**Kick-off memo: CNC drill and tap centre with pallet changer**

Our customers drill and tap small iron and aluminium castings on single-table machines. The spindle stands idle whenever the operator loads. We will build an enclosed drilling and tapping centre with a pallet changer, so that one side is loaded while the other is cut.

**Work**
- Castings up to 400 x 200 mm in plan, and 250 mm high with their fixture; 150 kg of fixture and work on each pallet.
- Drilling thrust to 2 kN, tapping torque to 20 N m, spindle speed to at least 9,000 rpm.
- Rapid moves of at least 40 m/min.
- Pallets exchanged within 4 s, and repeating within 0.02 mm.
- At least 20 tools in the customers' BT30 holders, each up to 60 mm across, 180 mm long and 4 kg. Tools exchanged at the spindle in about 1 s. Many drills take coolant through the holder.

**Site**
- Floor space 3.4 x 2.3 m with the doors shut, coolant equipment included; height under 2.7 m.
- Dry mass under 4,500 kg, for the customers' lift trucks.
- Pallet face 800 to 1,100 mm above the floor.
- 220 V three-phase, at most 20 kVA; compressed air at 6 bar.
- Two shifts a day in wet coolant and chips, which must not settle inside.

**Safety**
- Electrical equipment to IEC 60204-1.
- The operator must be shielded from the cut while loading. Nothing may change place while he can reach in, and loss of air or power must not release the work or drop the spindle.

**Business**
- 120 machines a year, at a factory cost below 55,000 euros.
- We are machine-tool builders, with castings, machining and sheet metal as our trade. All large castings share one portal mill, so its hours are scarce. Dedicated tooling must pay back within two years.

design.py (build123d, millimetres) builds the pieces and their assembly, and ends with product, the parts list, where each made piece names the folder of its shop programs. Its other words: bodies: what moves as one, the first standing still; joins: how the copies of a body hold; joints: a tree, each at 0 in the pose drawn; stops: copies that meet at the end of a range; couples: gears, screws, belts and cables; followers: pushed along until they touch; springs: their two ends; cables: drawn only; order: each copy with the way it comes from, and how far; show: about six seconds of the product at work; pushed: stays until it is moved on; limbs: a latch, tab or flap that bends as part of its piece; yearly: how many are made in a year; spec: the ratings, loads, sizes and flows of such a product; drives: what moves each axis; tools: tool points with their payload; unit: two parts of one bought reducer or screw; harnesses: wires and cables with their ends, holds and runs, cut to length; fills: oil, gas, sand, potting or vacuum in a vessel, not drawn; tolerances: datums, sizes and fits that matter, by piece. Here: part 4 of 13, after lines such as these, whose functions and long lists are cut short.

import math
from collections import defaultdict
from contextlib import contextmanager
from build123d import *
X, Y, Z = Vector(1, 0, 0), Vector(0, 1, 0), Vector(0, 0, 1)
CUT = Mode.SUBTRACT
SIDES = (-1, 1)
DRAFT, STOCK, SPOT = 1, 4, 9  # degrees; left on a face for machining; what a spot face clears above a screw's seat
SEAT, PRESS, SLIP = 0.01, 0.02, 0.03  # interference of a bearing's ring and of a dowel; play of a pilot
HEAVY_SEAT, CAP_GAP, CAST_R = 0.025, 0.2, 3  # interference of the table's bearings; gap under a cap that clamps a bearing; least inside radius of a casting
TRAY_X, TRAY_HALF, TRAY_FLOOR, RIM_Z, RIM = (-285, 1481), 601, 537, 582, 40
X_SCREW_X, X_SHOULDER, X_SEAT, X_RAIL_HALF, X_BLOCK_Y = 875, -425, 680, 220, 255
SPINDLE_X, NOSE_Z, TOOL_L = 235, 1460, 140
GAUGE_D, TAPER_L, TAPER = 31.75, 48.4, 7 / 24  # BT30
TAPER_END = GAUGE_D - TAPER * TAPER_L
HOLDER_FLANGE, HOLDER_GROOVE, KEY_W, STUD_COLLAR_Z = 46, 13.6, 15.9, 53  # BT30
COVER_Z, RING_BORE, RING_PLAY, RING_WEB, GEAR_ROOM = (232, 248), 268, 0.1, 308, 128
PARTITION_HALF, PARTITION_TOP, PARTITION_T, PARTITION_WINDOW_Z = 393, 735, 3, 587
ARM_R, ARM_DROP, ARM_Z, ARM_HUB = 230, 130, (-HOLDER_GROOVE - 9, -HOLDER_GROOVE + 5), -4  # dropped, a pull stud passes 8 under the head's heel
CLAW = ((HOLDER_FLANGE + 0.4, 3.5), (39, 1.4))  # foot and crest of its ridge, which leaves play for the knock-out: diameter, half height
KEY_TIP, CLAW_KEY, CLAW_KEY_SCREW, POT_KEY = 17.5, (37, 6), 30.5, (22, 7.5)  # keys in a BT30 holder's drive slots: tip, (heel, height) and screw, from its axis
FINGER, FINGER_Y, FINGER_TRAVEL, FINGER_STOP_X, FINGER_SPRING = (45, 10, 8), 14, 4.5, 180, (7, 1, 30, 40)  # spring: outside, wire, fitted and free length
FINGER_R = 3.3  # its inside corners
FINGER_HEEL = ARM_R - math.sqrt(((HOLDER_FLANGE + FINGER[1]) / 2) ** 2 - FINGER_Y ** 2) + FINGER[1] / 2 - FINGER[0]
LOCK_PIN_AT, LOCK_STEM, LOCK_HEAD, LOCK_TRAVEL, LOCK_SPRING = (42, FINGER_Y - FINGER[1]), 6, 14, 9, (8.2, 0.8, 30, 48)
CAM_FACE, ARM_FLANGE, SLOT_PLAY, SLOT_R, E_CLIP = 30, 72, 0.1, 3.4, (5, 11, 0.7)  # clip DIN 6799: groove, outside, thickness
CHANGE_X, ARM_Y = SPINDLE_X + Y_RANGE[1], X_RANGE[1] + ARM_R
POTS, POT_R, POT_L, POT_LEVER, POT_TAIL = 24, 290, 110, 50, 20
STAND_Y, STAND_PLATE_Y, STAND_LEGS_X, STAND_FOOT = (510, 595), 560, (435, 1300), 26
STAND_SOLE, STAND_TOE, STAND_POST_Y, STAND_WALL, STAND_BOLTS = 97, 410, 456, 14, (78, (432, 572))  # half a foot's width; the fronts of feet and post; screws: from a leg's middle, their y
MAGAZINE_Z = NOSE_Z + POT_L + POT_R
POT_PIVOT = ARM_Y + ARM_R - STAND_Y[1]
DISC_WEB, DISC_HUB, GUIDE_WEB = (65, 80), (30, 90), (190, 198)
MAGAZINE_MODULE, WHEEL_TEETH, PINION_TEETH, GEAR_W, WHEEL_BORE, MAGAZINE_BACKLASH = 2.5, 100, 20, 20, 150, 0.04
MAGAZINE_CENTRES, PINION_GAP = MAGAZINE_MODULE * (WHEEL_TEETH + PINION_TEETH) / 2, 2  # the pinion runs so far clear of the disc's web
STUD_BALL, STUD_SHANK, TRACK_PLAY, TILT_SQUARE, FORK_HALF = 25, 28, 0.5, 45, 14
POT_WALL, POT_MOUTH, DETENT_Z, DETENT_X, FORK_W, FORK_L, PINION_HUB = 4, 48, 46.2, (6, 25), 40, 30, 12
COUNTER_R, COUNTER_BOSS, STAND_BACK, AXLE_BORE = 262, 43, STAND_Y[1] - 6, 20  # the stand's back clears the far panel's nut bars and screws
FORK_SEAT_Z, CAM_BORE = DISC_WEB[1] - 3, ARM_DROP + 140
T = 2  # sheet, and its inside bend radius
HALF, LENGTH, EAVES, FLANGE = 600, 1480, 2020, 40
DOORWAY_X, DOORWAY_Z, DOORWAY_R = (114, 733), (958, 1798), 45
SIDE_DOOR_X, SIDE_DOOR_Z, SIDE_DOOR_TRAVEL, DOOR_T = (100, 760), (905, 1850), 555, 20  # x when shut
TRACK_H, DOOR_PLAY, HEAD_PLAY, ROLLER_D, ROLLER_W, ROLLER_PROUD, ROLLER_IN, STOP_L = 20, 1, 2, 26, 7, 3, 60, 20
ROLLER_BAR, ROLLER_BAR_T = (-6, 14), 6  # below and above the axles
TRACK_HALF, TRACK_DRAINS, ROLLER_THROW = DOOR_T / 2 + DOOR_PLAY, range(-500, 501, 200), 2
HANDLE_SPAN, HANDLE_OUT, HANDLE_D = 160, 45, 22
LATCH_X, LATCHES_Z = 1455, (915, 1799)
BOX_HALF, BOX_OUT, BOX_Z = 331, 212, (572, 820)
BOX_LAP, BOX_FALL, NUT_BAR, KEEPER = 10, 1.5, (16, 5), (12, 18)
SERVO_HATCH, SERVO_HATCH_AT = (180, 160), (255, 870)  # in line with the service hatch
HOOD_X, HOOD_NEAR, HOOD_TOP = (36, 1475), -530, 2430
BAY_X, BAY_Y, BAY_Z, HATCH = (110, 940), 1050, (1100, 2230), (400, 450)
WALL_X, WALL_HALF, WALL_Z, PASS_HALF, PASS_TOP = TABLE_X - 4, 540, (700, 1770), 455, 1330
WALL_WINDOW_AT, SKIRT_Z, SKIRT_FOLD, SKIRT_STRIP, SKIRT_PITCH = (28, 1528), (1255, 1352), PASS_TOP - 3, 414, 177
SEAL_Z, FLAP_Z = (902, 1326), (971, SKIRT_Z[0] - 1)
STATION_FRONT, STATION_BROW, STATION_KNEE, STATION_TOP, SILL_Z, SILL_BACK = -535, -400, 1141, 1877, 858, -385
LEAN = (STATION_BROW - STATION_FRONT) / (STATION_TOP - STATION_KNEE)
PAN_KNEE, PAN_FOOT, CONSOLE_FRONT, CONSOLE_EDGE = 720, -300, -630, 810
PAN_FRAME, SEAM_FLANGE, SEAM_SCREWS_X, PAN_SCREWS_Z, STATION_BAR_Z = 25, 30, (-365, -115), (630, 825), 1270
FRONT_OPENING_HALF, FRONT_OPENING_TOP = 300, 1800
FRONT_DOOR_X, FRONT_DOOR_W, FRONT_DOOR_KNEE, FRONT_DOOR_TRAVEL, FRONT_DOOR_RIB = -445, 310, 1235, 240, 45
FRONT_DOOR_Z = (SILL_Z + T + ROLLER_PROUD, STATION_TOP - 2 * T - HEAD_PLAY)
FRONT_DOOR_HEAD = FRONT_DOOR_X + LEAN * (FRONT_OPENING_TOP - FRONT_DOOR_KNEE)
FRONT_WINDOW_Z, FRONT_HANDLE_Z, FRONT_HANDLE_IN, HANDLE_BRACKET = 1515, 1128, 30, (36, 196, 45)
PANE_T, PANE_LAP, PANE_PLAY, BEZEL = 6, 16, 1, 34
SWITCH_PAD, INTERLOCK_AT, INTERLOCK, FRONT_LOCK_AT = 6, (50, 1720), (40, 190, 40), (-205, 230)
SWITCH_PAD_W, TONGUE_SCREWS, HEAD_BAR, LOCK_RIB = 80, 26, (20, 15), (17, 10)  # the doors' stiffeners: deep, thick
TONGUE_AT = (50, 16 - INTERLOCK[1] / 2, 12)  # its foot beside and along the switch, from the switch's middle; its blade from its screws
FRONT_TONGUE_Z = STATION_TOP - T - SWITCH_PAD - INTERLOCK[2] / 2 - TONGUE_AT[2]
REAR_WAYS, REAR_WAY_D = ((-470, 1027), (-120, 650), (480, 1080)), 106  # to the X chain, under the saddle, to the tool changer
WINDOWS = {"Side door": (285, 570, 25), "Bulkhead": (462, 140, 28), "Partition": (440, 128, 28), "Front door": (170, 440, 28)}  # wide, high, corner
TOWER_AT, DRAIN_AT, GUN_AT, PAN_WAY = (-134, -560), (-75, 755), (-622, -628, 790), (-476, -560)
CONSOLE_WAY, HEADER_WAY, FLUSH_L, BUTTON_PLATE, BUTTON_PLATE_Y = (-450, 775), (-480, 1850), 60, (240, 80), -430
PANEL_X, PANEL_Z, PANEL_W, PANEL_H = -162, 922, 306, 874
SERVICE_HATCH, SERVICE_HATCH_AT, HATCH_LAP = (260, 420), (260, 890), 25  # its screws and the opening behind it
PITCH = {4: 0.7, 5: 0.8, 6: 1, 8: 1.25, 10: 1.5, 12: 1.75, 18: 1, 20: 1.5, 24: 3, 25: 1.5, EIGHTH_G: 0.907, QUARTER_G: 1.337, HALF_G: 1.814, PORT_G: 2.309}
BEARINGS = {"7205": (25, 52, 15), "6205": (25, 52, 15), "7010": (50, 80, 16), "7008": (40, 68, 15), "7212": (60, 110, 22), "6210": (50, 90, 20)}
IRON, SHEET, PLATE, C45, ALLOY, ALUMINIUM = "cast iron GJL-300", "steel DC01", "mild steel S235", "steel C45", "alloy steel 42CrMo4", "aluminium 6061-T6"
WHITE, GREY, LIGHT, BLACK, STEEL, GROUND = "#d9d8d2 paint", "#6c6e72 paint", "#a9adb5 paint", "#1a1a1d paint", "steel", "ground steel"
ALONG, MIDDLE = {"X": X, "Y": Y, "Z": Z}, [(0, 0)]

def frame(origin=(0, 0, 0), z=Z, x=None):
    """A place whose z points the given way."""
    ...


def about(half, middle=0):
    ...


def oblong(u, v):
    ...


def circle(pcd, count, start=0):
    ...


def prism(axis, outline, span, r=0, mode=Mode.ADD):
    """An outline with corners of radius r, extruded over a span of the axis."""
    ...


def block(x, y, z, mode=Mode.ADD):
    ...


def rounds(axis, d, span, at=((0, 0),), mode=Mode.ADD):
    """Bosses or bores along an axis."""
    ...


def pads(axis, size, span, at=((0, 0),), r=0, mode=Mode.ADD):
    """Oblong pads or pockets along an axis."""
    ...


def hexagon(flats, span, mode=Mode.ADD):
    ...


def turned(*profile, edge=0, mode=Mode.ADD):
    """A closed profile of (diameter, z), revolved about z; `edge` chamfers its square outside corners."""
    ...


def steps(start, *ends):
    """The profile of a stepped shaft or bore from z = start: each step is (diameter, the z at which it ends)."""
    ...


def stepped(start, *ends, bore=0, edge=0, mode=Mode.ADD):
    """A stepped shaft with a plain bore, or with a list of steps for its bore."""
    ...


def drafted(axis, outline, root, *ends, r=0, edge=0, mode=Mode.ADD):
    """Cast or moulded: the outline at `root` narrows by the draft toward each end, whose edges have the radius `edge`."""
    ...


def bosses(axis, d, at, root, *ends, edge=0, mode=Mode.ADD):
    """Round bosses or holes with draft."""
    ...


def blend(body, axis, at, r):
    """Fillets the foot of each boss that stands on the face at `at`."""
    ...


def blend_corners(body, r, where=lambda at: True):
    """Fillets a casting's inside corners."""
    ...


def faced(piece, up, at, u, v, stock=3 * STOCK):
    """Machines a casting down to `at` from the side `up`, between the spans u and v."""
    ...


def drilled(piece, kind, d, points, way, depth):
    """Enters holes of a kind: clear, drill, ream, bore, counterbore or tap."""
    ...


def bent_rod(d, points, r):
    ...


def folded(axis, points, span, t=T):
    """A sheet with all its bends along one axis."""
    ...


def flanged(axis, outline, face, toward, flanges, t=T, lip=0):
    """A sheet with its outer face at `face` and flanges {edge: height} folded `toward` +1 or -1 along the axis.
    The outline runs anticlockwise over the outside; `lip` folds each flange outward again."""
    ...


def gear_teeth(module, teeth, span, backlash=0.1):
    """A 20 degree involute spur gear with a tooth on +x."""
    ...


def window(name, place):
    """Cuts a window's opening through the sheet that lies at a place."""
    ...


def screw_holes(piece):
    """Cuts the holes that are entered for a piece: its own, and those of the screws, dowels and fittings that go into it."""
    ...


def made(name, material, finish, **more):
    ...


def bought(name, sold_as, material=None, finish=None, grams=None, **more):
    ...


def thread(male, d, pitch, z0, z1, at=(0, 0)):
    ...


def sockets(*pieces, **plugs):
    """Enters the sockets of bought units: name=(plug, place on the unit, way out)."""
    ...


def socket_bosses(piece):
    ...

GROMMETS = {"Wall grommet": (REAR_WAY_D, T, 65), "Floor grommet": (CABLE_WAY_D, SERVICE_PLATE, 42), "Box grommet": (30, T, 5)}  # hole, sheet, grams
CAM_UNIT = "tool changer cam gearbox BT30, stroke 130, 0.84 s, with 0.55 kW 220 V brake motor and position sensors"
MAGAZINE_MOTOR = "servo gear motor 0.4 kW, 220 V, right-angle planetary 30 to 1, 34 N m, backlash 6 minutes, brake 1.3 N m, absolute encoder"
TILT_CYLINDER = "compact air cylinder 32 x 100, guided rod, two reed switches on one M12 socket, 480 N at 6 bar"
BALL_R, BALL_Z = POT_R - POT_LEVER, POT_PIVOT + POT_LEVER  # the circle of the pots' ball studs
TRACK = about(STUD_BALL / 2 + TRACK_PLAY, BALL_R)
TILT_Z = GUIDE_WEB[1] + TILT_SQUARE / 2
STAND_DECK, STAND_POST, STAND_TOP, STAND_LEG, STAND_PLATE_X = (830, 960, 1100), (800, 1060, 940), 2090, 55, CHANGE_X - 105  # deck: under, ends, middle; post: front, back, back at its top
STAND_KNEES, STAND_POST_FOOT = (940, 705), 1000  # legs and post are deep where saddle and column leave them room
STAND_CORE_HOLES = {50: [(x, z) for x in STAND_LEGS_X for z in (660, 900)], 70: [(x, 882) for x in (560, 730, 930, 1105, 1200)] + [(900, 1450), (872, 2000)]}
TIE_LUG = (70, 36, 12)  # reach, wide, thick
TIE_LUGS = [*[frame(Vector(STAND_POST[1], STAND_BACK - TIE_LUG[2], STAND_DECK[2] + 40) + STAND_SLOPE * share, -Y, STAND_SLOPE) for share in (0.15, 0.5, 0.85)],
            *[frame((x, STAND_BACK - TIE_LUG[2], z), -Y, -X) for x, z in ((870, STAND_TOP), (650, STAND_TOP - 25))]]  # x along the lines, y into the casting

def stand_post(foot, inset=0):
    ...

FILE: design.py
def changer_stand_form():
    """A box bridge over the far X way cover, with a box post that carries cam unit and magazine; it parts at its back."""
    (a0, a1), (b0, b1) = (about(STAND_LEG - 4, x) for x in STAND_LEGS_X)
    (under, ends, middle), post = STAND_DECK, STAND_POST
    with BuildPart() as p:
        drafted("Y", [(a0, RIM_Z), (a1, RIM_Z), (a1, under), (b0, under), (b0, RIM_Z), (b1, RIM_Z), (b1, ends), (post[1], middle), (post[0], middle), (a0, ends)], STAND_BACK, STAND_Y[0], r=15)
        drafted("Y", stand_post(STAND_POST_FOOT), STAND_BACK, STAND_POST_Y, r=15, edge=6)
        for x, knee in zip(STAND_LEGS_X, STAND_KNEES):
            drafted("Y", oblong(about(STAND_LEG, x), (RIM_Z, knee)), STAND_BACK, STAND_TOE + 10, r=15, edge=6)
            drafted("Y", oblong(about(STAND_SOLE, x), (RIM_Z - 5, RIM_Z + STAND_FOOT + 5)), STAND_BACK, STAND_TOE, r=5)
        drafted("Y", oblong((STAND_PLATE_X, post[0] + 40), (NOSE_Z + 70, STAND_TOP - 25)), STAND_BACK, STAND_PLATE_Y - STOCK, r=15)
        drafted("Y", oblong((STAND_PLATE_X + 8, post[0] + 25), (NOSE_Z + 78, STAND_TOP - 33)), STAND_BACK, STAND_Y[1] - 1, r=10)
        bosses("Y", 132, [(CHANGE_X, MAGAZINE_Z)], STAND_BACK, STAND_Y[1] + STOCK)
        bosses("Y", 44, [(CHANGE_X + COUNTER_R, MAGAZINE_Z)], STAND_BACK, STAND_Y[1] + COUNTER_BOSS + STOCK)
        for y in (STAND_BACK, STAND_Y[1] - 1):
            blend(p, "Y", y, 4)
        reach, wide, thick = TIE_LUG
        for lug in TIE_LUGS:
            outline = [(lug * Pos(*at)).position for at in oblong(about(wide / 2), (-reach, 10))]
            drafted("Y", [(at.X, at.Z) for at in outline], STAND_BACK, STAND_BACK - thick, r=6)
        blend_corners(p, CAST_R, lambda at: at.Z > ends + 20)
    return p.part

def changer_stand_cores():
    """Five cells, whose side walls run on through the bridge as ribs. Their prints leave holes in the back, which drain them and take a sling's hook."""
    wall, back, front = STAND_WALL, STAND_BACK - STAND_WALL, STAND_Y[0] + STAND_WALL
    (under, ends, middle), split = STAND_DECK, back - 12  # the core boxes part at the split
    with BuildPart() as cores:
        for x, knee, root, s in zip(STAND_LEGS_X, STAND_KNEES, STAND_POST, SIDES):
            leg, floor, haunch = about(STAND_LEG - wall - 2, x), RIM_Z + STAND_FOOT + 5, x - s * STAND_LEG
            fall = (middle - ends) / (x + s * (STAND_LEG - 4) - root)
            roof = [(at, middle - (at - root) * fall - wall * math.hypot(1, fall)) for at in (leg[1], leg[0], root, haunch)]  # an even wall under the sloping deck
            drafted("Y", [(leg[0], floor), (leg[1], floor), *roof[:2]], split, back, front, r=10, edge=5)
            drafted("Y", oblong(about(STAND_LEG - wall, x), (floor - 2, knee - wall)), split, back, STAND_TOE + 10 + wall, r=10, edge=5)
            drafted("Y", [(haunch, under + wall), (root, under + wall), *roof[2:]], split, back, front, r=10, edge=5)
        drafted("Y", oblong((STAND_POST[0] + wall + 2, STAND_POST[1] - wall - 2), (under + wall, middle)), split, back, front, r=10, edge=5)
        drafted("Y", stand_post(STAND_POST_FOOT, wall), split, back, STAND_POST_Y + wall, r=10, edge=5)
        for d, places in STAND_CORE_HOLES.items():
            bosses("Y", d, places, back, STAND_BACK + 60)
    return cores.part


@made("Changer stand", IRON, GREY)
def make_changer_stand():
    feet = (STAND_TOE - 1, STAND_Y[1])
    with BuildPart() as p:
        add(changer_stand_form())
        add(changer_stand_cores(), mode=CUT)
        for x in STAND_LEGS_X:
            faced("Changer stand", "-Z", RIM_Z, about(STAND_SOLE + 5, x), feet)
            for s in SIDES:  # seats of the foot's screws
                block((x + s * (STAND_LEG + 8), x + s * (STAND_SOLE + 5)), feet, (RIM_Z + STAND_FOOT, RIM_Z + STAND_FOOT + 20), CUT)
        faced("Changer stand", "-Y", STAND_PLATE_Y, (STAND_PLATE_X - 1, STAND_POST[0] - 8), (NOSE_Z + 60, STAND_TOP))
        faced("Changer stand", "+Y", STAND_Y[1], about(70, CHANGE_X), about(70, MAGAZINE_Z))
        faced("Changer stand", "+Y", STAND_Y[1] + COUNTER_BOSS, about(25, CHANGE_X + COUNTER_R), about(25, MAGAZINE_Z))
        drilled("Changer stand", "bore", 40, [(CHANGE_X, STAND_PLATE_Y, MAGAZINE_Z + z) for z in (0, MAGAZINE_CENTRES)], Y, STAND_Y[1] - STAND_PLATE_Y)
        screw_holes("Changer stand")
    return p.part


@bought("Cam unit case", CAM_UNIT, "cast iron", GREY, 52000)
def make_cam_unit_case():
    with BuildPart() as p:
        prism("Y", oblong((-85, 225), (70, 330)), (-50, STAND_PLATE_Y - ARM_Y), 25)
        rounds("Z", 90, (CAM_FACE, 70))
        rounds("Z", 120, (330, 550), [(150, 9)])  # brake motor
        rounds("Z", 60.2, (CAM_FACE, CAM_BORE), mode=CUT)
        socket_bosses("Cam unit case")
        screw_holes("Cam unit case")
    return p.part


@bought("Cam unit sleeve", CAM_UNIT, "steel", GROUND, 2200)
def make_cam_unit_sleeve():
    with BuildPart() as p:
        stepped(26, (60, CAM_BORE - 0.1), bore=40.1)
    return p.part


@bought("Cam unit shaft", CAM_UNIT, "steel", "chrome", 2400)
def make_cam_unit_shaft():
    with BuildPart() as p:
        stepped(-14, (25, ARM_HUB), (ARM_FLANGE, 14), (40, CAM_BORE - 10))
        screw_holes("Cam unit shaft")
    return p.part


FINGER_TURNS, FINGER_SEAT_X, SLOT_FLOOR = (0, 180), FINGER_HEEL - FINGER_SPRING[2], ARM_Z[0] + FINGER[2] + SLOT_PLAY
LOCK_HEAD_Z, CLIP_Z = SLOT_FLOOR - LOCK_TRAVEL, ARM_Z[1] + LOCK_SPRING[2]


def finger_slot():
    """Takes a finger's nose and tail, and its spring beside the tail; its shoulder stops the finger."""
    (low, high), (inner, outer) = (about((FINGER[1] + SLOT_PLAY) / 2, y) for y in (LOCK_PIN_AT[1], FINGER_Y))
    root, seat, mouth = LOCK_PIN_AT[0], FINGER_SEAT_X, ARM_R - 19
    sharp = [(seat + 7, outer), (seat, high)]
    with BuildSketch() as slot:
        Polygon((root, low), (FINGER_STOP_X, low), (FINGER_STOP_X, inner), (mouth, inner), (mouth, outer), sharp[0], (seat + 7, outer + 3.5), (seat, outer + 3.5), sharp[1],
                (root, high), align=None)
        fillet([corner for corner in slot.vertices() if Vector(corner) not in map(Vector, sharp)], SLOT_R)
    return slot.sketch


def claw_key_seat():
    with BuildSketch() as seat:
        with Locations((ARM_R, -CLAW_KEY[0])):
            RectangleRounded(KEY_W + SLIP, 26, SLOT_R, align=(Align.CENTER, Align.MIN))
    return seat.sketch


@made("Changer arm", ALLOY, "blackened steel")
def make_changer_arm():
    end = [(40, -40), (ARM_R + 18, -40), (ARM_R + 36, -20), (ARM_R + 36, 0), (ARM_R - 31, 0), (ARM_R - 34, 27), (40, 40)]
    slots = finger_slot(), claw_key_seat()
    with BuildPart() as claw:  # its ridge lies in the V groove of a BT30 holder
        side = [(0, 10), (CLAW[0][0], 10), *CLAW]
        turned(*[(d, -HOLDER_GROOVE - z) for d, z in side], *[(d, z - HOLDER_GROOVE) for d, z in side[::-1]])
    with BuildPart() as p:
        prism("Z", end + [(-x, -y) for x, y in end], ARM_Z, 5)
        rounds("Z", ARM_FLANGE, (ARM_Z[1], ARM_HUB))
        rounds("Z", 25 + SLIP, (ARM_Z[0], ARM_HUB), mode=CUT)
        with Locations(circle(2 * ARM_R, 2)):
            add(claw.part, mode=CUT)
        for turn in FINGER_TURNS:
            well = point(Rot(0, 0, turn), *LOCK_PIN_AT, ARM_Z[1])
            for slot, deep in zip(slots, (SLOT_FLOOR - ARM_Z[0], CLAW_KEY[1])):
                extrude(Rot(0, 0, turn) * level(ARM_Z[0]) * slot, deep, dir=Z, mode=CUT)
            rounds("Z", LOCK_HEAD + 1, (ARM_Z[0], SLOT_FLOOR), [(well.X, well.Y)], CUT)
            drilled("Changer arm", "ream", LOCK_STEM, [well], -Z, ARM_Z[1] - SLOT_FLOOR)
        screw_holes("Changer arm")
    return p.part


@made("Claw key", ALLOY, "blackened steel")
def make_claw_key():
    """Enters a drive slot of the holder as the claw closes on it, and keeps that in line with the keys of spindle and pot."""
    heel, high = CLAW_KEY
    side = [(KEY_W / 2, -heel), (KEY_W / 2, -KEY_TIP - 2.5), (KEY_W / 2 - 1, -KEY_TIP)]
    with BuildPart() as p:
        prism("Z", side + [(-x, y) for x, y in side[::-1]], (0, high))
        fillet(p.edges().filter_by(Axis.Z).group_by(Axis.Y)[0], SLOT_R + 0.3)
        screw_holes("Claw key")
    return p.part


@made("Arm finger", ALLOY, "blackened steel")
def make_arm_finger():
    """Its nose snaps behind the flange of a holder, and keeps that in the claw; its tail reaches back to the lock pin."""
    long, wide, high = FINGER
    with BuildPart() as p:
        with BuildSketch() as sketch:
            with Locations((FINGER_HEEL, 0)):
                Rectangle(long, wide, align=(Align.MIN, Align.CENTER))
            Polygon(*oblong((LOCK_PIN_AT[0] + LOCK_STEM / 2 + FINGER_TRAVEL, FINGER_STOP_X), about(wide / 2, -wide)), align=None)
            fillet(sketch.vertices().group_by(Axis.X)[-1], wide / 2 - 0.01)
            fillet(sketch.vertices().filter_by_position(Axis.X, *about(0.01, FINGER_STOP_X)).sort_by(Axis.Y)[0], SLOT_R + 0.3)
            fillet(sketch.vertices().filter_by_position(Axis.X, *about(0.01, FINGER_STOP_X)).sort_by(Axis.Y)[-1], FINGER_R)
            with Locations((FINGER_HEEL - FINGER_R, -wide / 2)):
                Circle(FINGER_R, mode=CUT)  # the cutter runs out here, and leaves the spring's seat flat
        extrude(amount=high)
    return p.part


@made("Lock pin", ALLOY, "blackened steel")
def make_lock_pin():
    """The cam unit's face holds it down. As the arm drops, its head rises behind the finger's tail, so that no tool flies out in the swing."""
    stem, (groove, _, clip) = LOCK_STEM - 2 * SLIP, E_CLIP
    with BuildPart() as p:
        stepped(LOCK_HEAD_Z - FINGER[2], (LOCK_HEAD, LOCK_HEAD_Z), (stem, CLIP_Z), (groove, CLIP_Z + clip + 0.1), (stem, CAM_FACE))
        rims = p.edges().filter_by(GeomType.CIRCLE)
        chamfer([*rims.group_by(SortBy.RADIUS)[-1], rims.sort_by(Axis.Z)[-1]], 1)
    return p.part


@bought("E-clip", f"DIN6799 {E_CLIP[0]}", flexible=True)
def make_e_clip():
    groove, outside, thick = E_CLIP
    with BuildPart() as p:
        stepped(0, (outside, thick), bore=groove)
        block((0, outside), about(0.41 * groove), (0, thick), CUT)
    return p.part


@made("Finger spring", "spring steel", "blackened steel")
@made("Lock spring", "spring steel", "blackened steel")
def make_coil_spring(size):
    outside, wire, fitted, _ = size
    with BuildPart() as p:
        stepped(0, (outside, fitted), bore=outside - 2 * wire)
    return p.part


@made("Finger cover", PLATE, "blackened steel")
def make_finger_cover():
    with BuildPart() as p:
        prism("Z", oblong((60, ARM_R - 36), (-16, 25)), (0, 3), 4)
        screw_holes("Finger cover")
    return p.part


@made("Magazine axle", C45, STEEL)
def make_magazine_axle():
    """The tilt cylinder's tubes and cable pass through it."""
    bore = BEARINGS["6210"][0]
    with BuildPart() as p:
        stepped(-12, (40 - SLIP, 0), (118, 15), (58, DISC_HUB[0]), (bore + SEAT, DISC_HUB[1] - 3), (bore - 2.6, DISC_HUB[1]), (bore, DISC_HUB[1] + 16), (46 - SLIP, GUIDE_WEB[0]),
                bore=AXLE_BORE, edge=0.5)
        screw_holes("Magazine axle")
    return p.part


DISC_OUTSIDE = steps(DISC_HUB[0], (120, DISC_WEB[0] - 8), (WHEEL_BORE - RING_PLAY, DISC_WEB[0]), (2 * POT_R + 40, DISC_WEB[1]), (120, DISC_HUB[1]))
DISC_BORE = steps(DISC_HUB[0], (90 - 2 * SEAT, DISC_HUB[0] + 20), (81, DISC_HUB[1] - 20), (90 - 2 * SEAT, DISC_HUB[1]))  # housing seat 6210


def magazine_disc_form():
    """Parts at the face that carries the pots."""
    parting, back = DISC_WEB[1] + STOCK, DISC_WEB[0] - STOCK
    with BuildPart() as p:
        bosses("Z", 2 * (POT_R + 20 + STOCK), MIDDLE, parting, back)
        bosses("Z", 160, MIDDLE, back, back - 8)
        bosses("Z", 130, MIDDLE, parting, DISC_HUB[0] - STOCK, DISC_HUB[1] + STOCK)
        for z in (parting, back, back - 8):
            blend(p, "Z", z, 5)
        bosses("Z", 100, circle(390, 8), back, parting, mode=CUT)
    return p.part


FORK_SEATS = [[tuple(Vector(at).rotate(Axis.Z, 360 * k / POTS))[:2] for at in oblong((POT_R - 22, POT_R + 35), about(FORK_W / 2 + 0.05))] for k in range(POTS)]


@made("Magazine disc", "aluminium A356", "aluminium")
def make_magazine_disc():
    with BuildPart() as p:
        add(magazine_disc_form())
        turned(*DISC_OUTSIDE, *DISC_BORE[::-1], mode=Mode.INTERSECT)
        for seat in FORK_SEATS:  # each sets its pot's place on the circle
            prism("Z", seat, (FORK_SEAT_Z, DISC_WEB[1]), 6, CUT)
        drilled("Magazine disc", "drill", 18, [(*at, DISC_WEB[1]) for at in circle(2 * COUNTER_R, POTS)], -Z, DISC_WEB[1] - DISC_WEB[0])  # the sensor counts these
        screw_holes("Magazine disc")
    return p.part


@made("Magazine wheel", C45, STEEL)
def make_magazine_wheel():
    with BuildPart() as p:
        gear_teeth(MAGAZINE_MODULE, WHEEL_TEETH, (0, GEAR_W), MAGAZINE_BACKLASH)
        rounds("Z", WHEEL_BORE, (0, GEAR_W), mode=CUT)
        screw_holes("Magazine wheel")
    return p.part


@made("Magazine pinion", C45, STEEL)
def make_magazine_pinion():
    with BuildPart() as p:
        gear_teeth(MAGAZINE_MODULE, PINION_TEETH, (0, GEAR_W), MAGAZINE_BACKLASH)
        stepped(-PINION_HUB, (40, 5), edge=0.5)
        rounds("Z", 20, (-PINION_HUB, GEAR_W), mode=CUT)
        block((0, 12.8), about(3), (-PINION_HUB, GEAR_W), CUT)  # keyed hub 20
        screw_holes("Magazine pinion")
    return p.part


@bought("Magazine motor case", MAGAZINE_MOTOR, "aluminium and steel", "grey paint", 8500)
def make_magazine_motor_case():
    with BuildPart() as p:
        pads("Z", (110, 120), (-90, 0), r=15)
        pads("X", (60, 60), (-230, -50), [(0, -54)], 6)
        rounds("Z", 25.2, (-70, 0), mode=CUT)
        socket_bosses("Magazine motor case")
        screw_holes("Magazine motor case")
    return p.part


@bought("Magazine motor shaft", MAGAZINE_MOTOR, C45, STEEL, 600)
def make_magazine_motor_shaft():
    with BuildPart() as p:
        stepped(-147, (25, -PINION_HUB), (20 - PRESS, GEAR_W))
        block((0, 12.5), about(3), (1 - PINION_HUB, GEAR_W - 1))  # key
    return p.part


@made("Pot fork", ALUMINIUM, "aluminium")
def make_pot_fork():
    """Sawn from an extruded channel."""
    foot = FORK_SEAT_Z - POT_PIVOT
    side = [(FORK_W / 2, foot), (FORK_W / 2, 11), (POT_TAIL / 2 + 0.2, 11), (POT_TAIL / 2 + 0.2, foot + 15)]
    with BuildPart() as p:
        prism("Y", side + [(-x, z) for x, z in side[::-1]], about(FORK_L / 2), 1.5)
        drilled("Pot fork", "ream", 8 - PRESS, [(FORK_W / 2, 0, 0)], -X, FORK_W)
        screw_holes("Pot fork")
    return p.part


STUD_SEAT = frame((0, -26, 26), Vector(0, -1, 1).normalized())  # on the pot, in line with pivot and ball


POT_SOCKET = [(GAUGE_D, POT_L), (TAPER_END, POT_L - TAPER_L), (17, POT_L - 54), (12.4, POT_L - 55), (11.6, POT_L - 79)]  # BT30 socket


@made("Tool pot", "PA6-GF30", "black plastic")
def make_tool_pot():
    """Moulded in two halves that part at x = 0, with a slide for the socket and the ball stud as an insert."""
    def wall(z):
        return GAUGE_D - TAPER * (POT_L - z) + 2 * POT_WALL, z

    rings = [at for d, z in ((38, 72), (44, 89)) for at in (wall(z - 2), (d, z - 1), (d, z + 1), wall(z + 2))]
    with BuildPart() as p:
        turned((0, 27), (19, 28), (20.4, 51), (25, 54), wall(POT_L - TAPER_L), *rings, wall(POT_L - 5), (POT_MOUTH, POT_L - POT_WALL), (POT_MOUTH, POT_L), (0, POT_L))
        drafted("X", [(-8.5, 20), (8.5, 20), (23, POT_L - 2), (-23, POT_L - 2)], 0, *about(1.5))  # spine
        drafted("X", [(-7.4, -8), (7.4, -8), (9.8, 31), (-9.8, 31)], 0, *about(POT_TAIL / 2), r=7)
        with Locations(STUD_SEAT):
            Cylinder(7.5, STUD_SHANK + 3, align=(Align.CENTER, Align.CENTER, Align.MAX))
            Cylinder(4, STUD_SHANK, align=(Align.CENTER, Align.CENTER, Align.MAX), mode=CUT)
        tip = [point(STUD_SEAT, 0, u, v - STUD_SHANK) for u, v in oblong(about(4.6), (-1.6, 0.6))]
        for s in SIDES:
            drafted("X", [(at.Y, at.Z) for at in tip], s * POT_TAIL / 2, 0, r=0.6, mode=CUT)  # two blades hold the stud's tip in the mould
            drafted("X", [(0, 7), (5.4, 3.6), (6.8, 28), (-6.8, 28), (-5.4, 3.6)], s * POT_TAIL / 2, s * 6, r=1.5, mode=CUT)
            drafted("X", [(0.5, 7.5), (5, 4.8), (6.2, 27.5), (-6.2, 27.5), (-5.6, 16.5)], s * 6, s * 1.5, r=1.5, edge=0.8, mode=CUT)
            with Locations(frame(z=X * s)):  # pivot, with half the usual draft
                Cone(4.03, 4.12, POT_TAIL / 2, align=(Align.CENTER, Align.CENTER, Align.MIN), mode=CUT)
        bosses("X", 17.5, [(0, DETENT_Z)], 0, DETENT_X[1] - 1)
        for s in SIDES:  # keys in the holder's drive slots
            drafted("Z", oblong(sorted((s * KEY_TIP, s * POT_KEY[0])), about(KEY_W / 2)), POT_L, POT_L + POT_KEY[1], r=1.8, edge=1.5)
        turned((0, POT_L), *POT_SOCKET, (0, POT_SOCKET[-1][1]), mode=CUT)
        rounds("X", 10, (0, DETENT_X[1]), [(0, DETENT_Z)], CUT)
    return p.part


@bought("Pot detent", "ball plunger M10 x 19, slot, steel, heavy spring 54 to 104 N, thread lock", "steel", "blackened steel", 8, threads=[thread(True, 10, 1.5, 0, 19)])
def make_pot_detent():
    """Its ball stands behind the knob of the pull stud, and keeps the tool in the tilted pot."""
    with BuildPart() as p:
        stepped(0, (10, 19), edge=0.8)
        with Locations((0, 0, 1)):
            Sphere(3)
        pads("Z", (10, 1.6), (17, 19), mode=CUT)
    return p.part


@bought("Ball stud", "ball stud 25 with knurled shank 8 x 28, for moulding in", "steel", "zinc steel", 84)
def make_ball_stud():
    reach = (POT_LEVER - 26) * math.sqrt(2)
    with BuildPart() as p:
        stepped(-STUD_SHANK, (8, 0), (11, 4), (8, reach))
        with Locations((0, 0, reach)):
            Sphere(STUD_BALL / 2)
    return p.part


GUIDE_RIM, GUIDE_BOSS = BALL_Z - 2, GUIDE_WEB[0] - 6


def pot_guide_form():
    """Parts at its back."""
    parting, web = GUIDE_WEB[1] + STOCK, GUIDE_WEB[0] - 2
    with BuildPart() as p:
        bosses("Z", 2 * TRACK[1] + 16, MIDDLE, parting, GUIDE_RIM - STOCK)
        bosses("Z", 2 * TRACK[0] - 14, MIDDLE, GUIDE_RIM - STOCK, web, edge=5, mode=CUT)
        bosses("Z", 70, MIDDLE, web, GUIDE_BOSS)
        blend(p, "Z", web, 3)
        bosses("Z", 130, circle(270, 4, 45), web, parting, mode=CUT)
    return p.part


@made("Pot guide", "aluminium A356", "aluminium")
def make_pot_guide():
    """Its groove keeps the pots level; at the bottom the tilt fork takes its place."""
    with BuildPart() as p:
        add(pot_guide_form())
        faced("Pot guide", "+Z", GUIDE_WEB[1], about(POT_R), about(POT_R))
        faced("Pot guide", "-Z", GUIDE_RIM, about(POT_R), about(POT_R))
        stepped(GUIDE_RIM, (2 * TRACK[1], GUIDE_WEB[0]), bore=2 * TRACK[0], mode=CUT)
        prism("Z", oblong(about(FORK_HALF + 0.5), (TRACK[0] - 24, POT_R)), (GUIDE_RIM, GUIDE_WEB[1]), 6, CUT)
        drilled("Pot guide", "bore", 46, [(0, 0, GUIDE_BOSS)], Z, GUIDE_WEB[0] - GUIDE_BOSS)  # on the axle's end
        drilled("Pot guide", "drill", AXLE_BORE, [(0, 0, GUIDE_WEB[1])], -Z, GUIDE_WEB[1] - GUIDE_WEB[0])
        screw_holes("Pot guide")
    return p.part


@made("Tilt fork", C45, "blackened steel")
def make_tilt_fork():
    top, back = TRACK[0] - 16, TILT_Z + 11
    with BuildPart() as p:
        prism("X", [(top, back), (top, GUIDE_RIM + 10), (TRACK[0] - 7, GUIDE_RIM), (TRACK[1] + 7, GUIDE_RIM), (TRACK[1] + 7, back)], about(FORK_HALF), 2)
        prism("X", oblong(TRACK, (GUIDE_RIM - 10, BALL_Z + 36)), about(FORK_HALF), 8.5, CUT)
        drilled("Tilt fork", "tap", 10, [(0, top, TILT_Z)], Y, 18)  # rod end M10x1.25
        screw_holes("Tilt fork")
    return p.part


@bought("Tilt cylinder", TILT_CYLINDER, "aluminium", "aluminium", 520)
def make_tilt_cylinder():
    with BuildPart() as p:
        pads("Z", (TILT_SQUARE, TILT_SQUARE), (-152, -7), r=4)
        rounds("Z", 12.1, (-140, -7), mode=CUT)
        socket_bosses("Tilt cylinder")
        screw_holes("Tilt cylinder")
    return p.part


@bought("Tilt cylinder rod", TILT_CYLINDER, "steel", "chrome", 140, threads=[thread(True, 10, 1.25, 0, 15)])
def make_tilt_cylinder_rod():
    with BuildPart() as p:
        stepped(-139.9, (12, 0), (10, 15))
    return p.part


# ======== Enclosure ========

NOTCH_X, NOTCH_TOP = about(BOX_HALF - 2 * T, X_SCREW_X), BOX_Z[1] - 2 * T  # where the X axis runs out into a side box
NOTCH = [(NOTCH_X[0], RIM_Z), (NOTCH_X[0], NOTCH_TOP), (NOTCH_X[1], NOTCH_TOP), (NOTCH_X[1], RIM_Z)]


@made("Near side panel", SHEET, WHITE)
def make_near_side_panel():
    with BuildPart() as p:
        flanged("Y", [(0, RIM_Z), *NOTCH, (LENGTH, RIM_Z), (LENGTH, EAVES), (0, EAVES)], -HALF, 1, dict.fromkeys((0, 4, 5, 6, 7), FLANGE))
        prism("Y", oblong(DOORWAY_X, DOORWAY_Z), (-HALF, T - HALF), DOORWAY_R, CUT)
        rounds("Y", 17, (-HALF, T - HALF), [(LATCH_X, z) for z in LATCHES_Z], CUT)
        screw_holes("Near side panel")
    return p.part


@made("Far side panel", SHEET, GREY)
def make_far_side_panel():
    foot = [(0, RIM_Z), (STAND_LEGS_X[0] - STAND_SOLE - 5, RIM_Z), *NOTCH, (STAND_LEGS_X[1] + STAND_SOLE + 5, RIM_Z), (LENGTH, RIM_Z)]
    with BuildPart() as p:
        flanged("Y", foot + [(LENGTH, EAVES), (0, EAVES)], HALF, -1, dict.fromkeys((0, 6, 7, 9), FLANGE))
        prism("Y", oblong((BAY_X[0] + T, BAY_X[1] - T), (BAY_Z[0] + T, BAY_Z[1])), (HALF - T, HALF), 10, CUT)
        screw_holes("Far side panel")
    return p.part


@made("Rear wall", SHEET, WHITE)
def make_rear_wall():
    wide, narrow, top, sheet = HALF - 2.5 * T, HALF - FLANGE, EAVES - 2.5 * T, (LENGTH - 2 * T, LENGTH - T)
    with BuildPart() as p:
        flanged("X", [*[(y, RIM_Z) for y in (-wide, -narrow, narrow, wide)], (wide, top), (-wide, top)], LENGTH - T, -1, {1: FLANGE})  # its foot laps over the tray's rim
        rounds("X", REAR_WAY_D, sheet, REAR_WAYS, CUT)  # cable ways
        pads("X", SERVO_HATCH, sheet, [SERVO_HATCH_AT], 10, CUT)  # the Y servo comes out here
        screw_holes("Rear wall")
    return p.part


@made("Servo hatch frame", PLATE, WHITE)
def make_servo_hatch_frame():
    with BuildPart() as p:
        pads("Z", [size + 2 * NUT_BAR[0] for size in SERVO_HATCH], (0, NUT_BAR[1]), r=6)
        pads("Z", SERVO_HATCH, (0, NUT_BAR[1]), r=10, mode=CUT)
        screw_holes("Servo hatch frame")
    return p.part


@made("Servo hatch", SHEET, WHITE)
def make_servo_hatch():
    with BuildPart() as p:
        pads("Z", [size + 2 * NUT_BAR[0] for size in SERVO_HATCH], (0, T), r=6)
        screw_holes("Servo hatch")
    return p.part


@made("Short nut bar", PLATE, GREY)
@made("Wall nut bar", PLATE, WHITE)
@made("Eaves nut bar", PLATE, WHITE)
def make_nut_bar(name, row):
    """Welded behind a sheet, it gives a row of screws their thread."""
    with BuildPart() as p:
        prism("Z", oblong((row[0] - 10, row[-1] + 10), about(NUT_BAR[0] / 2)), (0, NUT_BAR[1]), 3)
        screw_holes(name)
    return p.part


@made("Box nut frame", PLATE, WHITE)
def make_box_nut_frame():
    half, foot, sheet = BOX_HALF - 2 * T, sum(BOX_Z) / 2 - 50, (T, T + NUT_BAR[1])
    with BuildPart() as p:
        prism("Y", oblong(about(half + 24), (foot, BOX_Z[1] + 34)), sheet, 3)
        prism("Y", oblong(about(half), (0, NOTCH_TOP)), sheet, 3, CUT)
        screw_holes("Box nut frame")
    return p.part


@made("Bulkhead", SHEET, WHITE)
def make_bulkhead():
    side = [(WALL_X + T / 2, WALL_HALF), (1.5 * T, WALL_HALF), (1.5 * T, HALF - 2.5 * T)]
    with BuildPart() as p:
        folded("Z", [(x, -y) for x, y in side[::-1]] + side, WALL_Z)
        prism("X", oblong(about(PASS_HALF), (0, PASS_TOP)), (WALL_X, WALL_X + T), 5, CUT)
        window("Bulkhead", WALL_WINDOW)
        screw_holes("Bulkhead")
    return p.part


@made("Front header", SHEET, WHITE)
def make_front_header():
    wide, narrow, under = HALF - 2.5 * T, HALF - FLANGE - 1, EAVES - 2.5 * T
    side = [(WALL_HALF, WALL_Z[1]), (WALL_HALF, WALL_Z[1] + 2.5 * T), (wide, WALL_Z[1] + 2.5 * T), (wide, under), (narrow, under), (narrow, EAVES)]
    with BuildPart() as p:
        flanged("X", side + [(-y, z) for y, z in side[::-1]], T, 1, {5: FLANGE, 11: WALL_X})
        rounds("X", GROMMETS["Box grommet"][0], (T, 2 * T), [HEADER_WAY], CUT)
        screw_holes("Front header")
    return p.part


@made("Skirt", "rubber NBR", "black rubber")
def make_skirt():
    """Two hang side by side over the partition's top edge, which brushes them aside as it turns."""
    with BuildPart() as p:
        prism("X", oblong((0.5, PASS_HALF), SKIRT_Z), about(T / 2), 2)
        screw_holes("Skirt")
    return p.part


@made("Skirt strip", SHEET, WHITE)
def make_skirt_strip():
    with BuildPart() as p:
        pads("Z", (SKIRT_STRIP, 20), (0, T), r=2)
        screw_holes("Skirt strip")
    return p.part


@made("Side seal", "rubber PU", "#7d7135 plastic")
def make_side_seal():
    with BuildPart() as p:
        block(about(T / 2), (PASS_HALF + 1, PASS_HALF + 22), SEAL_Z)
        block(about(T / 2), (PARTITION_HALF + 2, PASS_HALF + 1), FLAP_Z)  # between the lifted pallets and the skirt
        screw_holes("Side seal")
    return p.part


@made("Seal strip", SHEET, WHITE)
def make_seal_strip():
    with BuildPart() as p:
        pads("Z", (20, SEAL_Z[1] - SEAL_Z[0]), (0, T), r=2)
        screw_holes("Seal strip")
    return p.part

@made("Hood", SHEET, WHITE)
def make_hood():
    near, far, top, ledge = HOOD_NEAR + T / 2, HALF - 1.5 * T, HOOD_TOP - T / 2, EAVES + T / 2
    with BuildPart() as p:
        folded("X", [(T - HALF, ledge), (near, ledge), (near, top), (far, top), (far, EAVES - FLANGE)], HOOD_X)
        prism("Y", oblong((BAY_X[0] + T, BAY_X[1] - T), (BAY_Z[0], BAY_Z[1] - T)), about(T, far), 10, CUT)  # opens into the bay
        screw_holes("Hood")
    return p.part


@made("Hood end", SHEET, WHITE)
def make_hood_end():
    with BuildPart() as p:
        prism("X", oblong((HOOD_NEAR + T, HALF - 2 * T), (EAVES, HOOD_TOP - T)), (0, T), T)
    return p.part


@made("Magazine bay", SHEET, GREY)
def make_magazine_bay():
    (x0, x1), near, far = BAY_X, HALF + T / 2, BAY_Y - T / 2
    with BuildPart() as p:
        folded("Z", [(x0 - 30, near), (x0 + T / 2, near), (x0 + T / 2, far), (x1 - T / 2, far), (x1 - T / 2, near), (x1 + 30, near)], BAY_Z)
        pads("Y", HATCH, about(T, far), [(CHANGE_X, MAGAZINE_Z - 150)], 20, CUT)
        screw_holes("Magazine bay")
    return p.part


@made("Bay plate", SHEET, GREY)
def make_bay_plate():
    with BuildPart() as p:
        prism("Z", oblong((BAY_X[0] + T, BAY_X[1] - T), (HALF, BAY_Y - T)), (0, T), T)
    return p.part


@made("Bay hatch", SHEET, GREY)
def make_bay_hatch():
    with BuildPart() as p:
        pads("Z", [size + 2 * HATCH_LAP for size in HATCH], (0, T), r=10)
        screw_holes("Bay hatch")
    return p.part


@made("Side box", SHEET, WHITE)
def make_side_box():
    top, bottom, out = BOX_Z[1] - T / 2, BOX_Z[0] + T / 2, T / 2 - BOX_OUT
    with BuildPart() as p:
        folded("X", [(-T / 2, BOX_Z[1] + 36), (-T / 2, top), (out, top), (out, bottom), (DOOR_T - BOX_OUT, bottom)], about(BOX_HALF - T))
        screw_holes("Side box")
    return p.part


@made("Side box floor", SHEET, WHITE)
def make_side_box_floor():
    with BuildPart() as p:
        block(about(BOX_HALF - T), ((T - BOX_OUT - BOX_LAP) / math.cos(math.radians(BOX_FALL)), 0), (0, T))
    return p.part


@made("Side box end", SHEET, WHITE)
def make_side_box_end():
    with BuildPart() as p:
        folded("Z", [(22, -T / 2), (T / 2, -T / 2), (T / 2, -BOX_OUT)], about((BOX_Z[1] - BOX_Z[0]) / 2))
        screw_holes("Side box end")
    return p.part


@bought("Panel latch", "flush quarter-turn panel latch, oval plate 78 x 30", "zinc", "blackened steel", 90)
def make_panel_latch():
    with BuildPart() as p:
        with BuildSketch():
            Ellipse(15, 39)
        extrude(amount=4)
        stepped(-14, (16.6, 0), (20, 7))
        pads("Z", (3, 12), (3, 7), mode=CUT)
        screw_holes("Panel latch")
    return p.part


# ======== Sliding doors and windows ========

for name in WINDOWS:
    made(f"{name} pane", "PC", "clear")
    for part, stock in (("window frame", PLATE), ("bezel", SHEET)):
        made(f"{name} {part}", *{"Partition": ("stainless steel 304", "grey steel"), "Side door": (stock, GREY)}.get(name, (stock, WHITE)))


def make_pane(name):
    with BuildPart() as p:  # it has room to swell in its frame
        pads("Z", [size + 2 * (PANE_LAP - PANE_PLAY) for size in WINDOWS[name][:2]], (0, PANE_T), r=10)
    return p.part


def make_window_frame(name):
    wide, high, _ = WINDOWS[name]
    with BuildPart() as p:
        pads("Z", (wide + 2 * BEZEL, high + 2 * BEZEL), (0, PANE_T), r=6)
        pads("Z", (wide + 2 * PANE_LAP, high + 2 * PANE_LAP), (0, PANE_T), r=10, mode=CUT)
        screw_holes(f"{name} window frame")
    return p.part


def make_bezel(name):
    wide, high, _ = WINDOWS[name]
    with BuildPart() as p:
        pads("Z", (wide + 2 * BEZEL, high + 2 * BEZEL), (0, T), r=6)
        window(name, Pos())
        screw_holes(f"{name} bezel")
    return p.part


@made("Side door", SHEET, GREY)
def make_side_door():
    with BuildPart() as p:
        flanged("Y", oblong(SIDE_DOOR_X, SIDE_DOOR_Z), SIDE_DOOR_Y, 1, dict.fromkeys(range(4), DOOR_T))
        pads("Z", (ROLLER_D + 2, 2 * DOOR_T), (SIDE_DOOR_Z[0], SIDE_DOOR_Z[0] + 2.5 * T), [(x, SIDE_DOOR_Y) for x in SIDE_ROLLERS_X], mode=CUT)
        window("Side door", SIDE_WINDOW)
        screw_holes("Side door")
    return p.part


@made("Side door track", SHEET, WHITE)
@made("Front door track", SHEET, WHITE)
def make_track(length, drains=()):
    half = TRACK_HALF + T / 2
    with BuildPart() as p:
        folded("X", [(-half, TRACK_H), (-half, T / 2), (half, T / 2), (half, TRACK_H)], about(length / 2))
        for x in drains:  # coolant and chips run out inward, beside the rollers' path
            block(about(20, x), (TRACK_HALF - 5, TRACK_HALF + T), (0, 10), CUT)
    return p.part


DOOR_HEAD_L, KEEPER_SCREWS = 1120, [(440 * k, 0) for k in (-1, 0, 1)]  # the same over side and front doors


@made("Door head", SHEET, WHITE)
def make_door_head():
    outer = -TRACK_HALF - T / 2
    with BuildPart() as p:
        folded("X", [(outer, -TRACK_H), (outer, -T / 2), (TRACK_HALF + KEEPER[0] + 2, -T / 2)], about(DOOR_HEAD_L / 2))
        screw_holes("Door head")
    return p.part


@made("Door keeper", PLATE, WHITE)
def make_door_keeper():
    """The inner cheek of the upper track: with it off, the door tilts inward and lifts out."""
    with BuildPart() as p:
        block(about(DOOR_HEAD_L / 2), about(KEEPER[0] / 2), (-KEEPER[1], 0))
        screw_holes("Door keeper")
    return p.part


@bought("Door stop", "rubber stop block 20 x 16 x 18", "rubber NBR", "black rubber", 8)
def make_door_stop():
    with BuildPart() as p:
        block(about(STOP_L / 2), about(8), (0, 18))
    return p.part


@made("Side roller bar", PLATE, GREY)
@made("Front roller bar", PLATE, WHITE)
def make_roller_bar(name, axles):
    with BuildPart() as p:
        prism("Z", oblong(about((axles[1] - axles[0] + ROLLER_D) / 2), ROLLER_BAR), (0, ROLLER_BAR_T), 3)
        screw_holes(name)
    return p.part


@bought("Door roller", f"sealed door roller {ROLLER_D} x {ROLLER_W} on an eccentric bush, throw {ROLLER_THROW}, with captive screw M5", "steel", STEEL, 24,
        threads=[thread(True, 5, PITCH[5], 0.5 - ROLLER_BAR_T, 0, (ROLLER_THROW, 0))])
def make_door_roller():
    """Turning its bush raises or lowers the door's corner, which sets the head play and lines the tongue up with its lock; the screw clamps it."""
    with BuildPart() as p:
        stepped(0, (13, 1), (ROLLER_D, ROLLER_W - 1))
        hexagon(13, (ROLLER_W - 1, ROLLER_W + 1))
        rounds("Z", 5, (0.5 - ROLLER_BAR_T, 0), [(ROLLER_THROW, 0)])
        rounds("Z", 8.5, (ROLLER_W + 1, ROLLER_W + 3), [(ROLLER_THROW, 0)])
        with BuildSketch(Plane.XY.offset(ROLLER_W + 3)), Locations((ROLLER_THROW, 0)):
            RegularPolygon(1.5, 6, major_radius=False)
        extrude(amount=-3, mode=CUT)
    return p.part


@bought("Door handle", "bow handle 160 with brass inserts M6", "PA6-GF30", "black plastic", 110)
def make_door_handle():
    half = HANDLE_SPAN / 2
    with BuildPart() as p:
        bent_rod(HANDLE_D, [(0, -half, 0), (0, -half, HANDLE_OUT), (0, half, HANDLE_OUT), (0, half, 0)], 20)
        screw_holes("Door handle")
    return p.part


@made("Front door", SHEET, WHITE)
def make_front_door():
    foot, head, low, high = FRONT_DOOR_X + T / 2, FRONT_DOOR_HEAD + T / 2, FRONT_DOOR_Z[0] + T / 2, FRONT_DOOR_Z[1] - T / 2
    with BuildPart() as p:
        folded("Y", [(FRONT_DOOR_X + DOOR_T, low), (foot, low), (foot, FRONT_DOOR_KNEE), (head, FRONT_OPENING_TOP), (head, high), (FRONT_DOOR_HEAD + DOOR_T, high)], about(FRONT_DOOR_W / 2))
        pads("Z", (2 * DOOR_T, ROLLER_D + 2), (FRONT_DOOR_Z[0], FRONT_DOOR_Z[0] + 2.5 * T), [(FRONT_DOOR_X, y) for y in FRONT_ROLLERS_Y], mode=CUT)
        pads("Z", (3 * DOOR_T, STOP_L), (SILL_Z, SILL_Z + TRACK_H + T), [(FRONT_DOOR_X, y) for y in about(FRONT_DOOR_W / 2)], mode=CUT)  # for the stops
        window("Front door", FRONT_WINDOW)
        screw_holes("Front door")
    return p.part


def leaning(x, bottom, top, knee=FRONT_DOOR_KNEE):
    """A line that stands upright to the knee and leans back above it."""
    return [(x, bottom), (x, knee), (x + LEAN * (top - knee), top)]


@made("Front door rib", SHEET, LIGHT)
def make_front_door_rib():
    span, skin, top = (SILL_Z + TRACK_H + 4, FRONT_OPENING_TOP), FRONT_DOOR_HEAD + T, FRONT_TONGUE_Z + 12
    head = [(skin + HEAD_BAR[0], FRONT_OPENING_TOP + 22), (skin + HEAD_BAR[0], top), (skin, top)]
    with BuildPart() as p:
        prism("Y", leaning(FRONT_DOOR_X + FRONT_DOOR_RIB, *span) + head + leaning(FRONT_DOOR_X + T, *span)[::-1], about(T / 2))
    return p.part


@made("Handle bracket", SHEET, LIGHT)
def make_handle_bracket():
    wide, high, deep = HANDLE_BRACKET
    with BuildPart() as p:
        folded("Y", [(wide / 2, T / 2 - deep), (-wide / 2, T / 2 - deep), (-wide / 2, -T / 2), (wide / 2, -T / 2)], about(high / 2))
        screw_holes("Handle bracket")
    return p.part


@made("Interlock pad", PLATE, WHITE)
def make_interlock_pad():
    with BuildPart() as p:
        pads("Z", (SWITCH_PAD_W, INTERLOCK[1]), (0, SWITCH_PAD), r=3)
        screw_holes("Interlock pad")
    return p.part


@made("Tongue tab", PLATE, WHITE)
def make_tongue_tab():
    """A bar across the door's head, welded to its skin and both ribs; its nose carries the lock's tongue."""
    skin, half, tip = FRONT_DOOR_HEAD + T, FRONT_DOOR_W / 2 - T, FRONT_LOCK_AT[0] + TONGUE_AT[1] + 24
    seat = FRONT_DOOR_W / 2 - FRONT_LOCK_AT[1] - TONGUE_AT[0]
    with BuildPart() as p:
        prism("Z", [(skin, -half), (tip, -half), (tip, seat), (skin + HEAD_BAR[0], seat), (skin + HEAD_BAR[0], half), (skin, half)], about(HEAD_BAR[1] / 2), 3)
        screw_holes("Tongue tab")
    return p.part


@made("Side door lock rib", PLATE, GREY)
def make_side_door_lock_rib():
    """Runs across the door from flange to flange; a screw of the lock's tongue holds in its end."""
    with BuildPart() as p:
        prism("Z", oblong((SIDE_DOOR_X[0] + T, SIDE_DOOR_X[1] - T), (0, LOCK_RIB[0])), about(LOCK_RIB[1] / 2), 3)
        screw_holes("Side door lock rib")
    return p.part


sockets("Door interlock", lead=("M12 8", (0, INTERLOCK[1] / 2, INTERLOCK[2] / 2), Y))
sockets("Work lamp", lead=("M12 4", (0, -250, 18), -Y))


@bought("Door interlock", "guard locking switch 40 x 190 x 40, 1300 N, 2 NC, solenoid 24 V", "PA6-GF30", "black plastic", 400)
def make_door_interlock():
    with BuildPart() as p:
        pads("Z", INTERLOCK[:2], (0, INTERLOCK[2]), r=2)
        block(about(INTERLOCK[0] / 2), about(9.5, TONGUE_AT[1]), about(3, INTERLOCK[2] / 2), CUT)  # takes the tongue from either side
        socket_bosses("Door interlock")
        screw_holes("Door interlock")
    return p.part


@bought("Interlock tongue", "angled actuator for a guard locking switch", "stainless steel", STEEL, 36)
def make_interlock_tongue():
    with BuildPart() as p:
        block((-7, 13.5), about(20), (0, 3))
        block((10.5, 13.5), about(8), (3, 58))
        screw_holes("Interlock tongue")
    return p.part


@bought("Work lamp", "sealed LED machine lamp 500 x 40, 24 V 20 W", "aluminium", "aluminium", 900)
def make_work_lamp():
    with BuildPart() as p:
        pads("Z", (40, 540), (0, 4), r=5)
        prism("Y", [(-20, 4), (20, 4), (20, 40), (-20, 25)], about(250), 1.5)
        socket_bosses("Work lamp")
        screw_holes("Work lamp")
    return p.part


# ======== Loading station ========

STATION_SIDE = [(STATION_FRONT, SILL_Z), (0, SILL_Z), (0, STATION_TOP), (STATION_BROW, STATION_TOP), (STATION_FRONT, STATION_KNEE)]
CONTROL_X, CONTROL_Z = about(130, PANEL_X), (PANEL_Z + 80, PANEL_Z + 852)
CONTROL_BOX_Z, CONTROL_DEPTH, CONTROL_WAY = (CONTROL_Z[0] - 6, CONTROL_Z[1] + 5), 49, (PANEL_X, 22 - HALF)
CONTROL_ENTRY = (PANEL_X + 15, PANEL_Z + 515)  # in the box's back, between control and desk


@made("Near station side", SHEET, WHITE)
def make_near_station_side():
    with BuildPart() as p:
        flanged("Y", STATION_SIDE, -HALF, 1, {0: SEAM_FLANGE, 1: FLANGE})
        prism("Y", oblong(CONTROL_X, CONTROL_Z), (-HALF, T - HALF), 5, CUT)
        screw_holes("Near station side")
    return p.part


@made("Far station side", SHEET, WHITE)
def make_far_station_side():
    with BuildPart() as p:
        flanged("Y", STATION_SIDE, HALF, -1, {0: SEAM_FLANGE, 1: FLANGE})
        screw_holes("Far station side")
    return p.part


@made("Station shell", SHEET, WHITE)
def make_station_shell():
    with BuildPart() as p:
        folded("Y", leaning(STATION_FRONT + T / 2, SILL_Z, STATION_TOP - T / 2, STATION_KNEE) + [(0, STATION_TOP - T / 2)], about(HALF - T))
        with BuildSketch(Plane((STATION_FRONT + LEAN * (FRONT_OPENING_TOP - STATION_KNEE), 0, FRONT_OPENING_TOP), x_dir=Y, z_dir=LEAN_NORMAL)):
            Rectangle(2 * FRONT_OPENING_HALF, 1100, align=(Align.CENTER, Align.MAX))
        extrude(amount=80, both=True, mode=CUT)
        rounds("Z", 12, (STATION_TOP - T, STATION_TOP), [TOWER_AT], CUT)
        screw_holes("Station shell")
    return p.part


@made("Door jamb", SHEET, WHITE)
def make_door_jamb():
    span = (SILL_Z, FRONT_OPENING_TOP)
    with BuildPart() as p:
        prism("Y", leaning(FRONT_DOOR_X - 4, *span) + leaning(STATION_FRONT + T, *span, STATION_KNEE)[::-1], about(T / 2))
    return p.part


@made("Control box", SHEET, WHITE)
def make_control_box():
    with BuildPart() as p:
        flanged("Y", oblong((CONTROL_X[0] - 6, CONTROL_X[1] + 6), CONTROL_BOX_Z), CONTROL_DEPTH - HALF, -1, dict.fromkeys(range(4), CONTROL_DEPTH - T))
        rounds("Z", GROMMETS["Box grommet"][0], about(T, CONTROL_BOX_Z[0]), [CONTROL_WAY], CUT)
        rounds("Y", GROMMETS["Box grommet"][0], about(T, CONTROL_DEPTH - HALF), [CONTROL_ENTRY], CUT)
        screw_holes("Control box")
    return p.part


PAN_FALL = Vector(PAN_FOOT - STATION_FRONT - T / 2, 0, RIM_Z + T / 2 - PAN_KNEE)
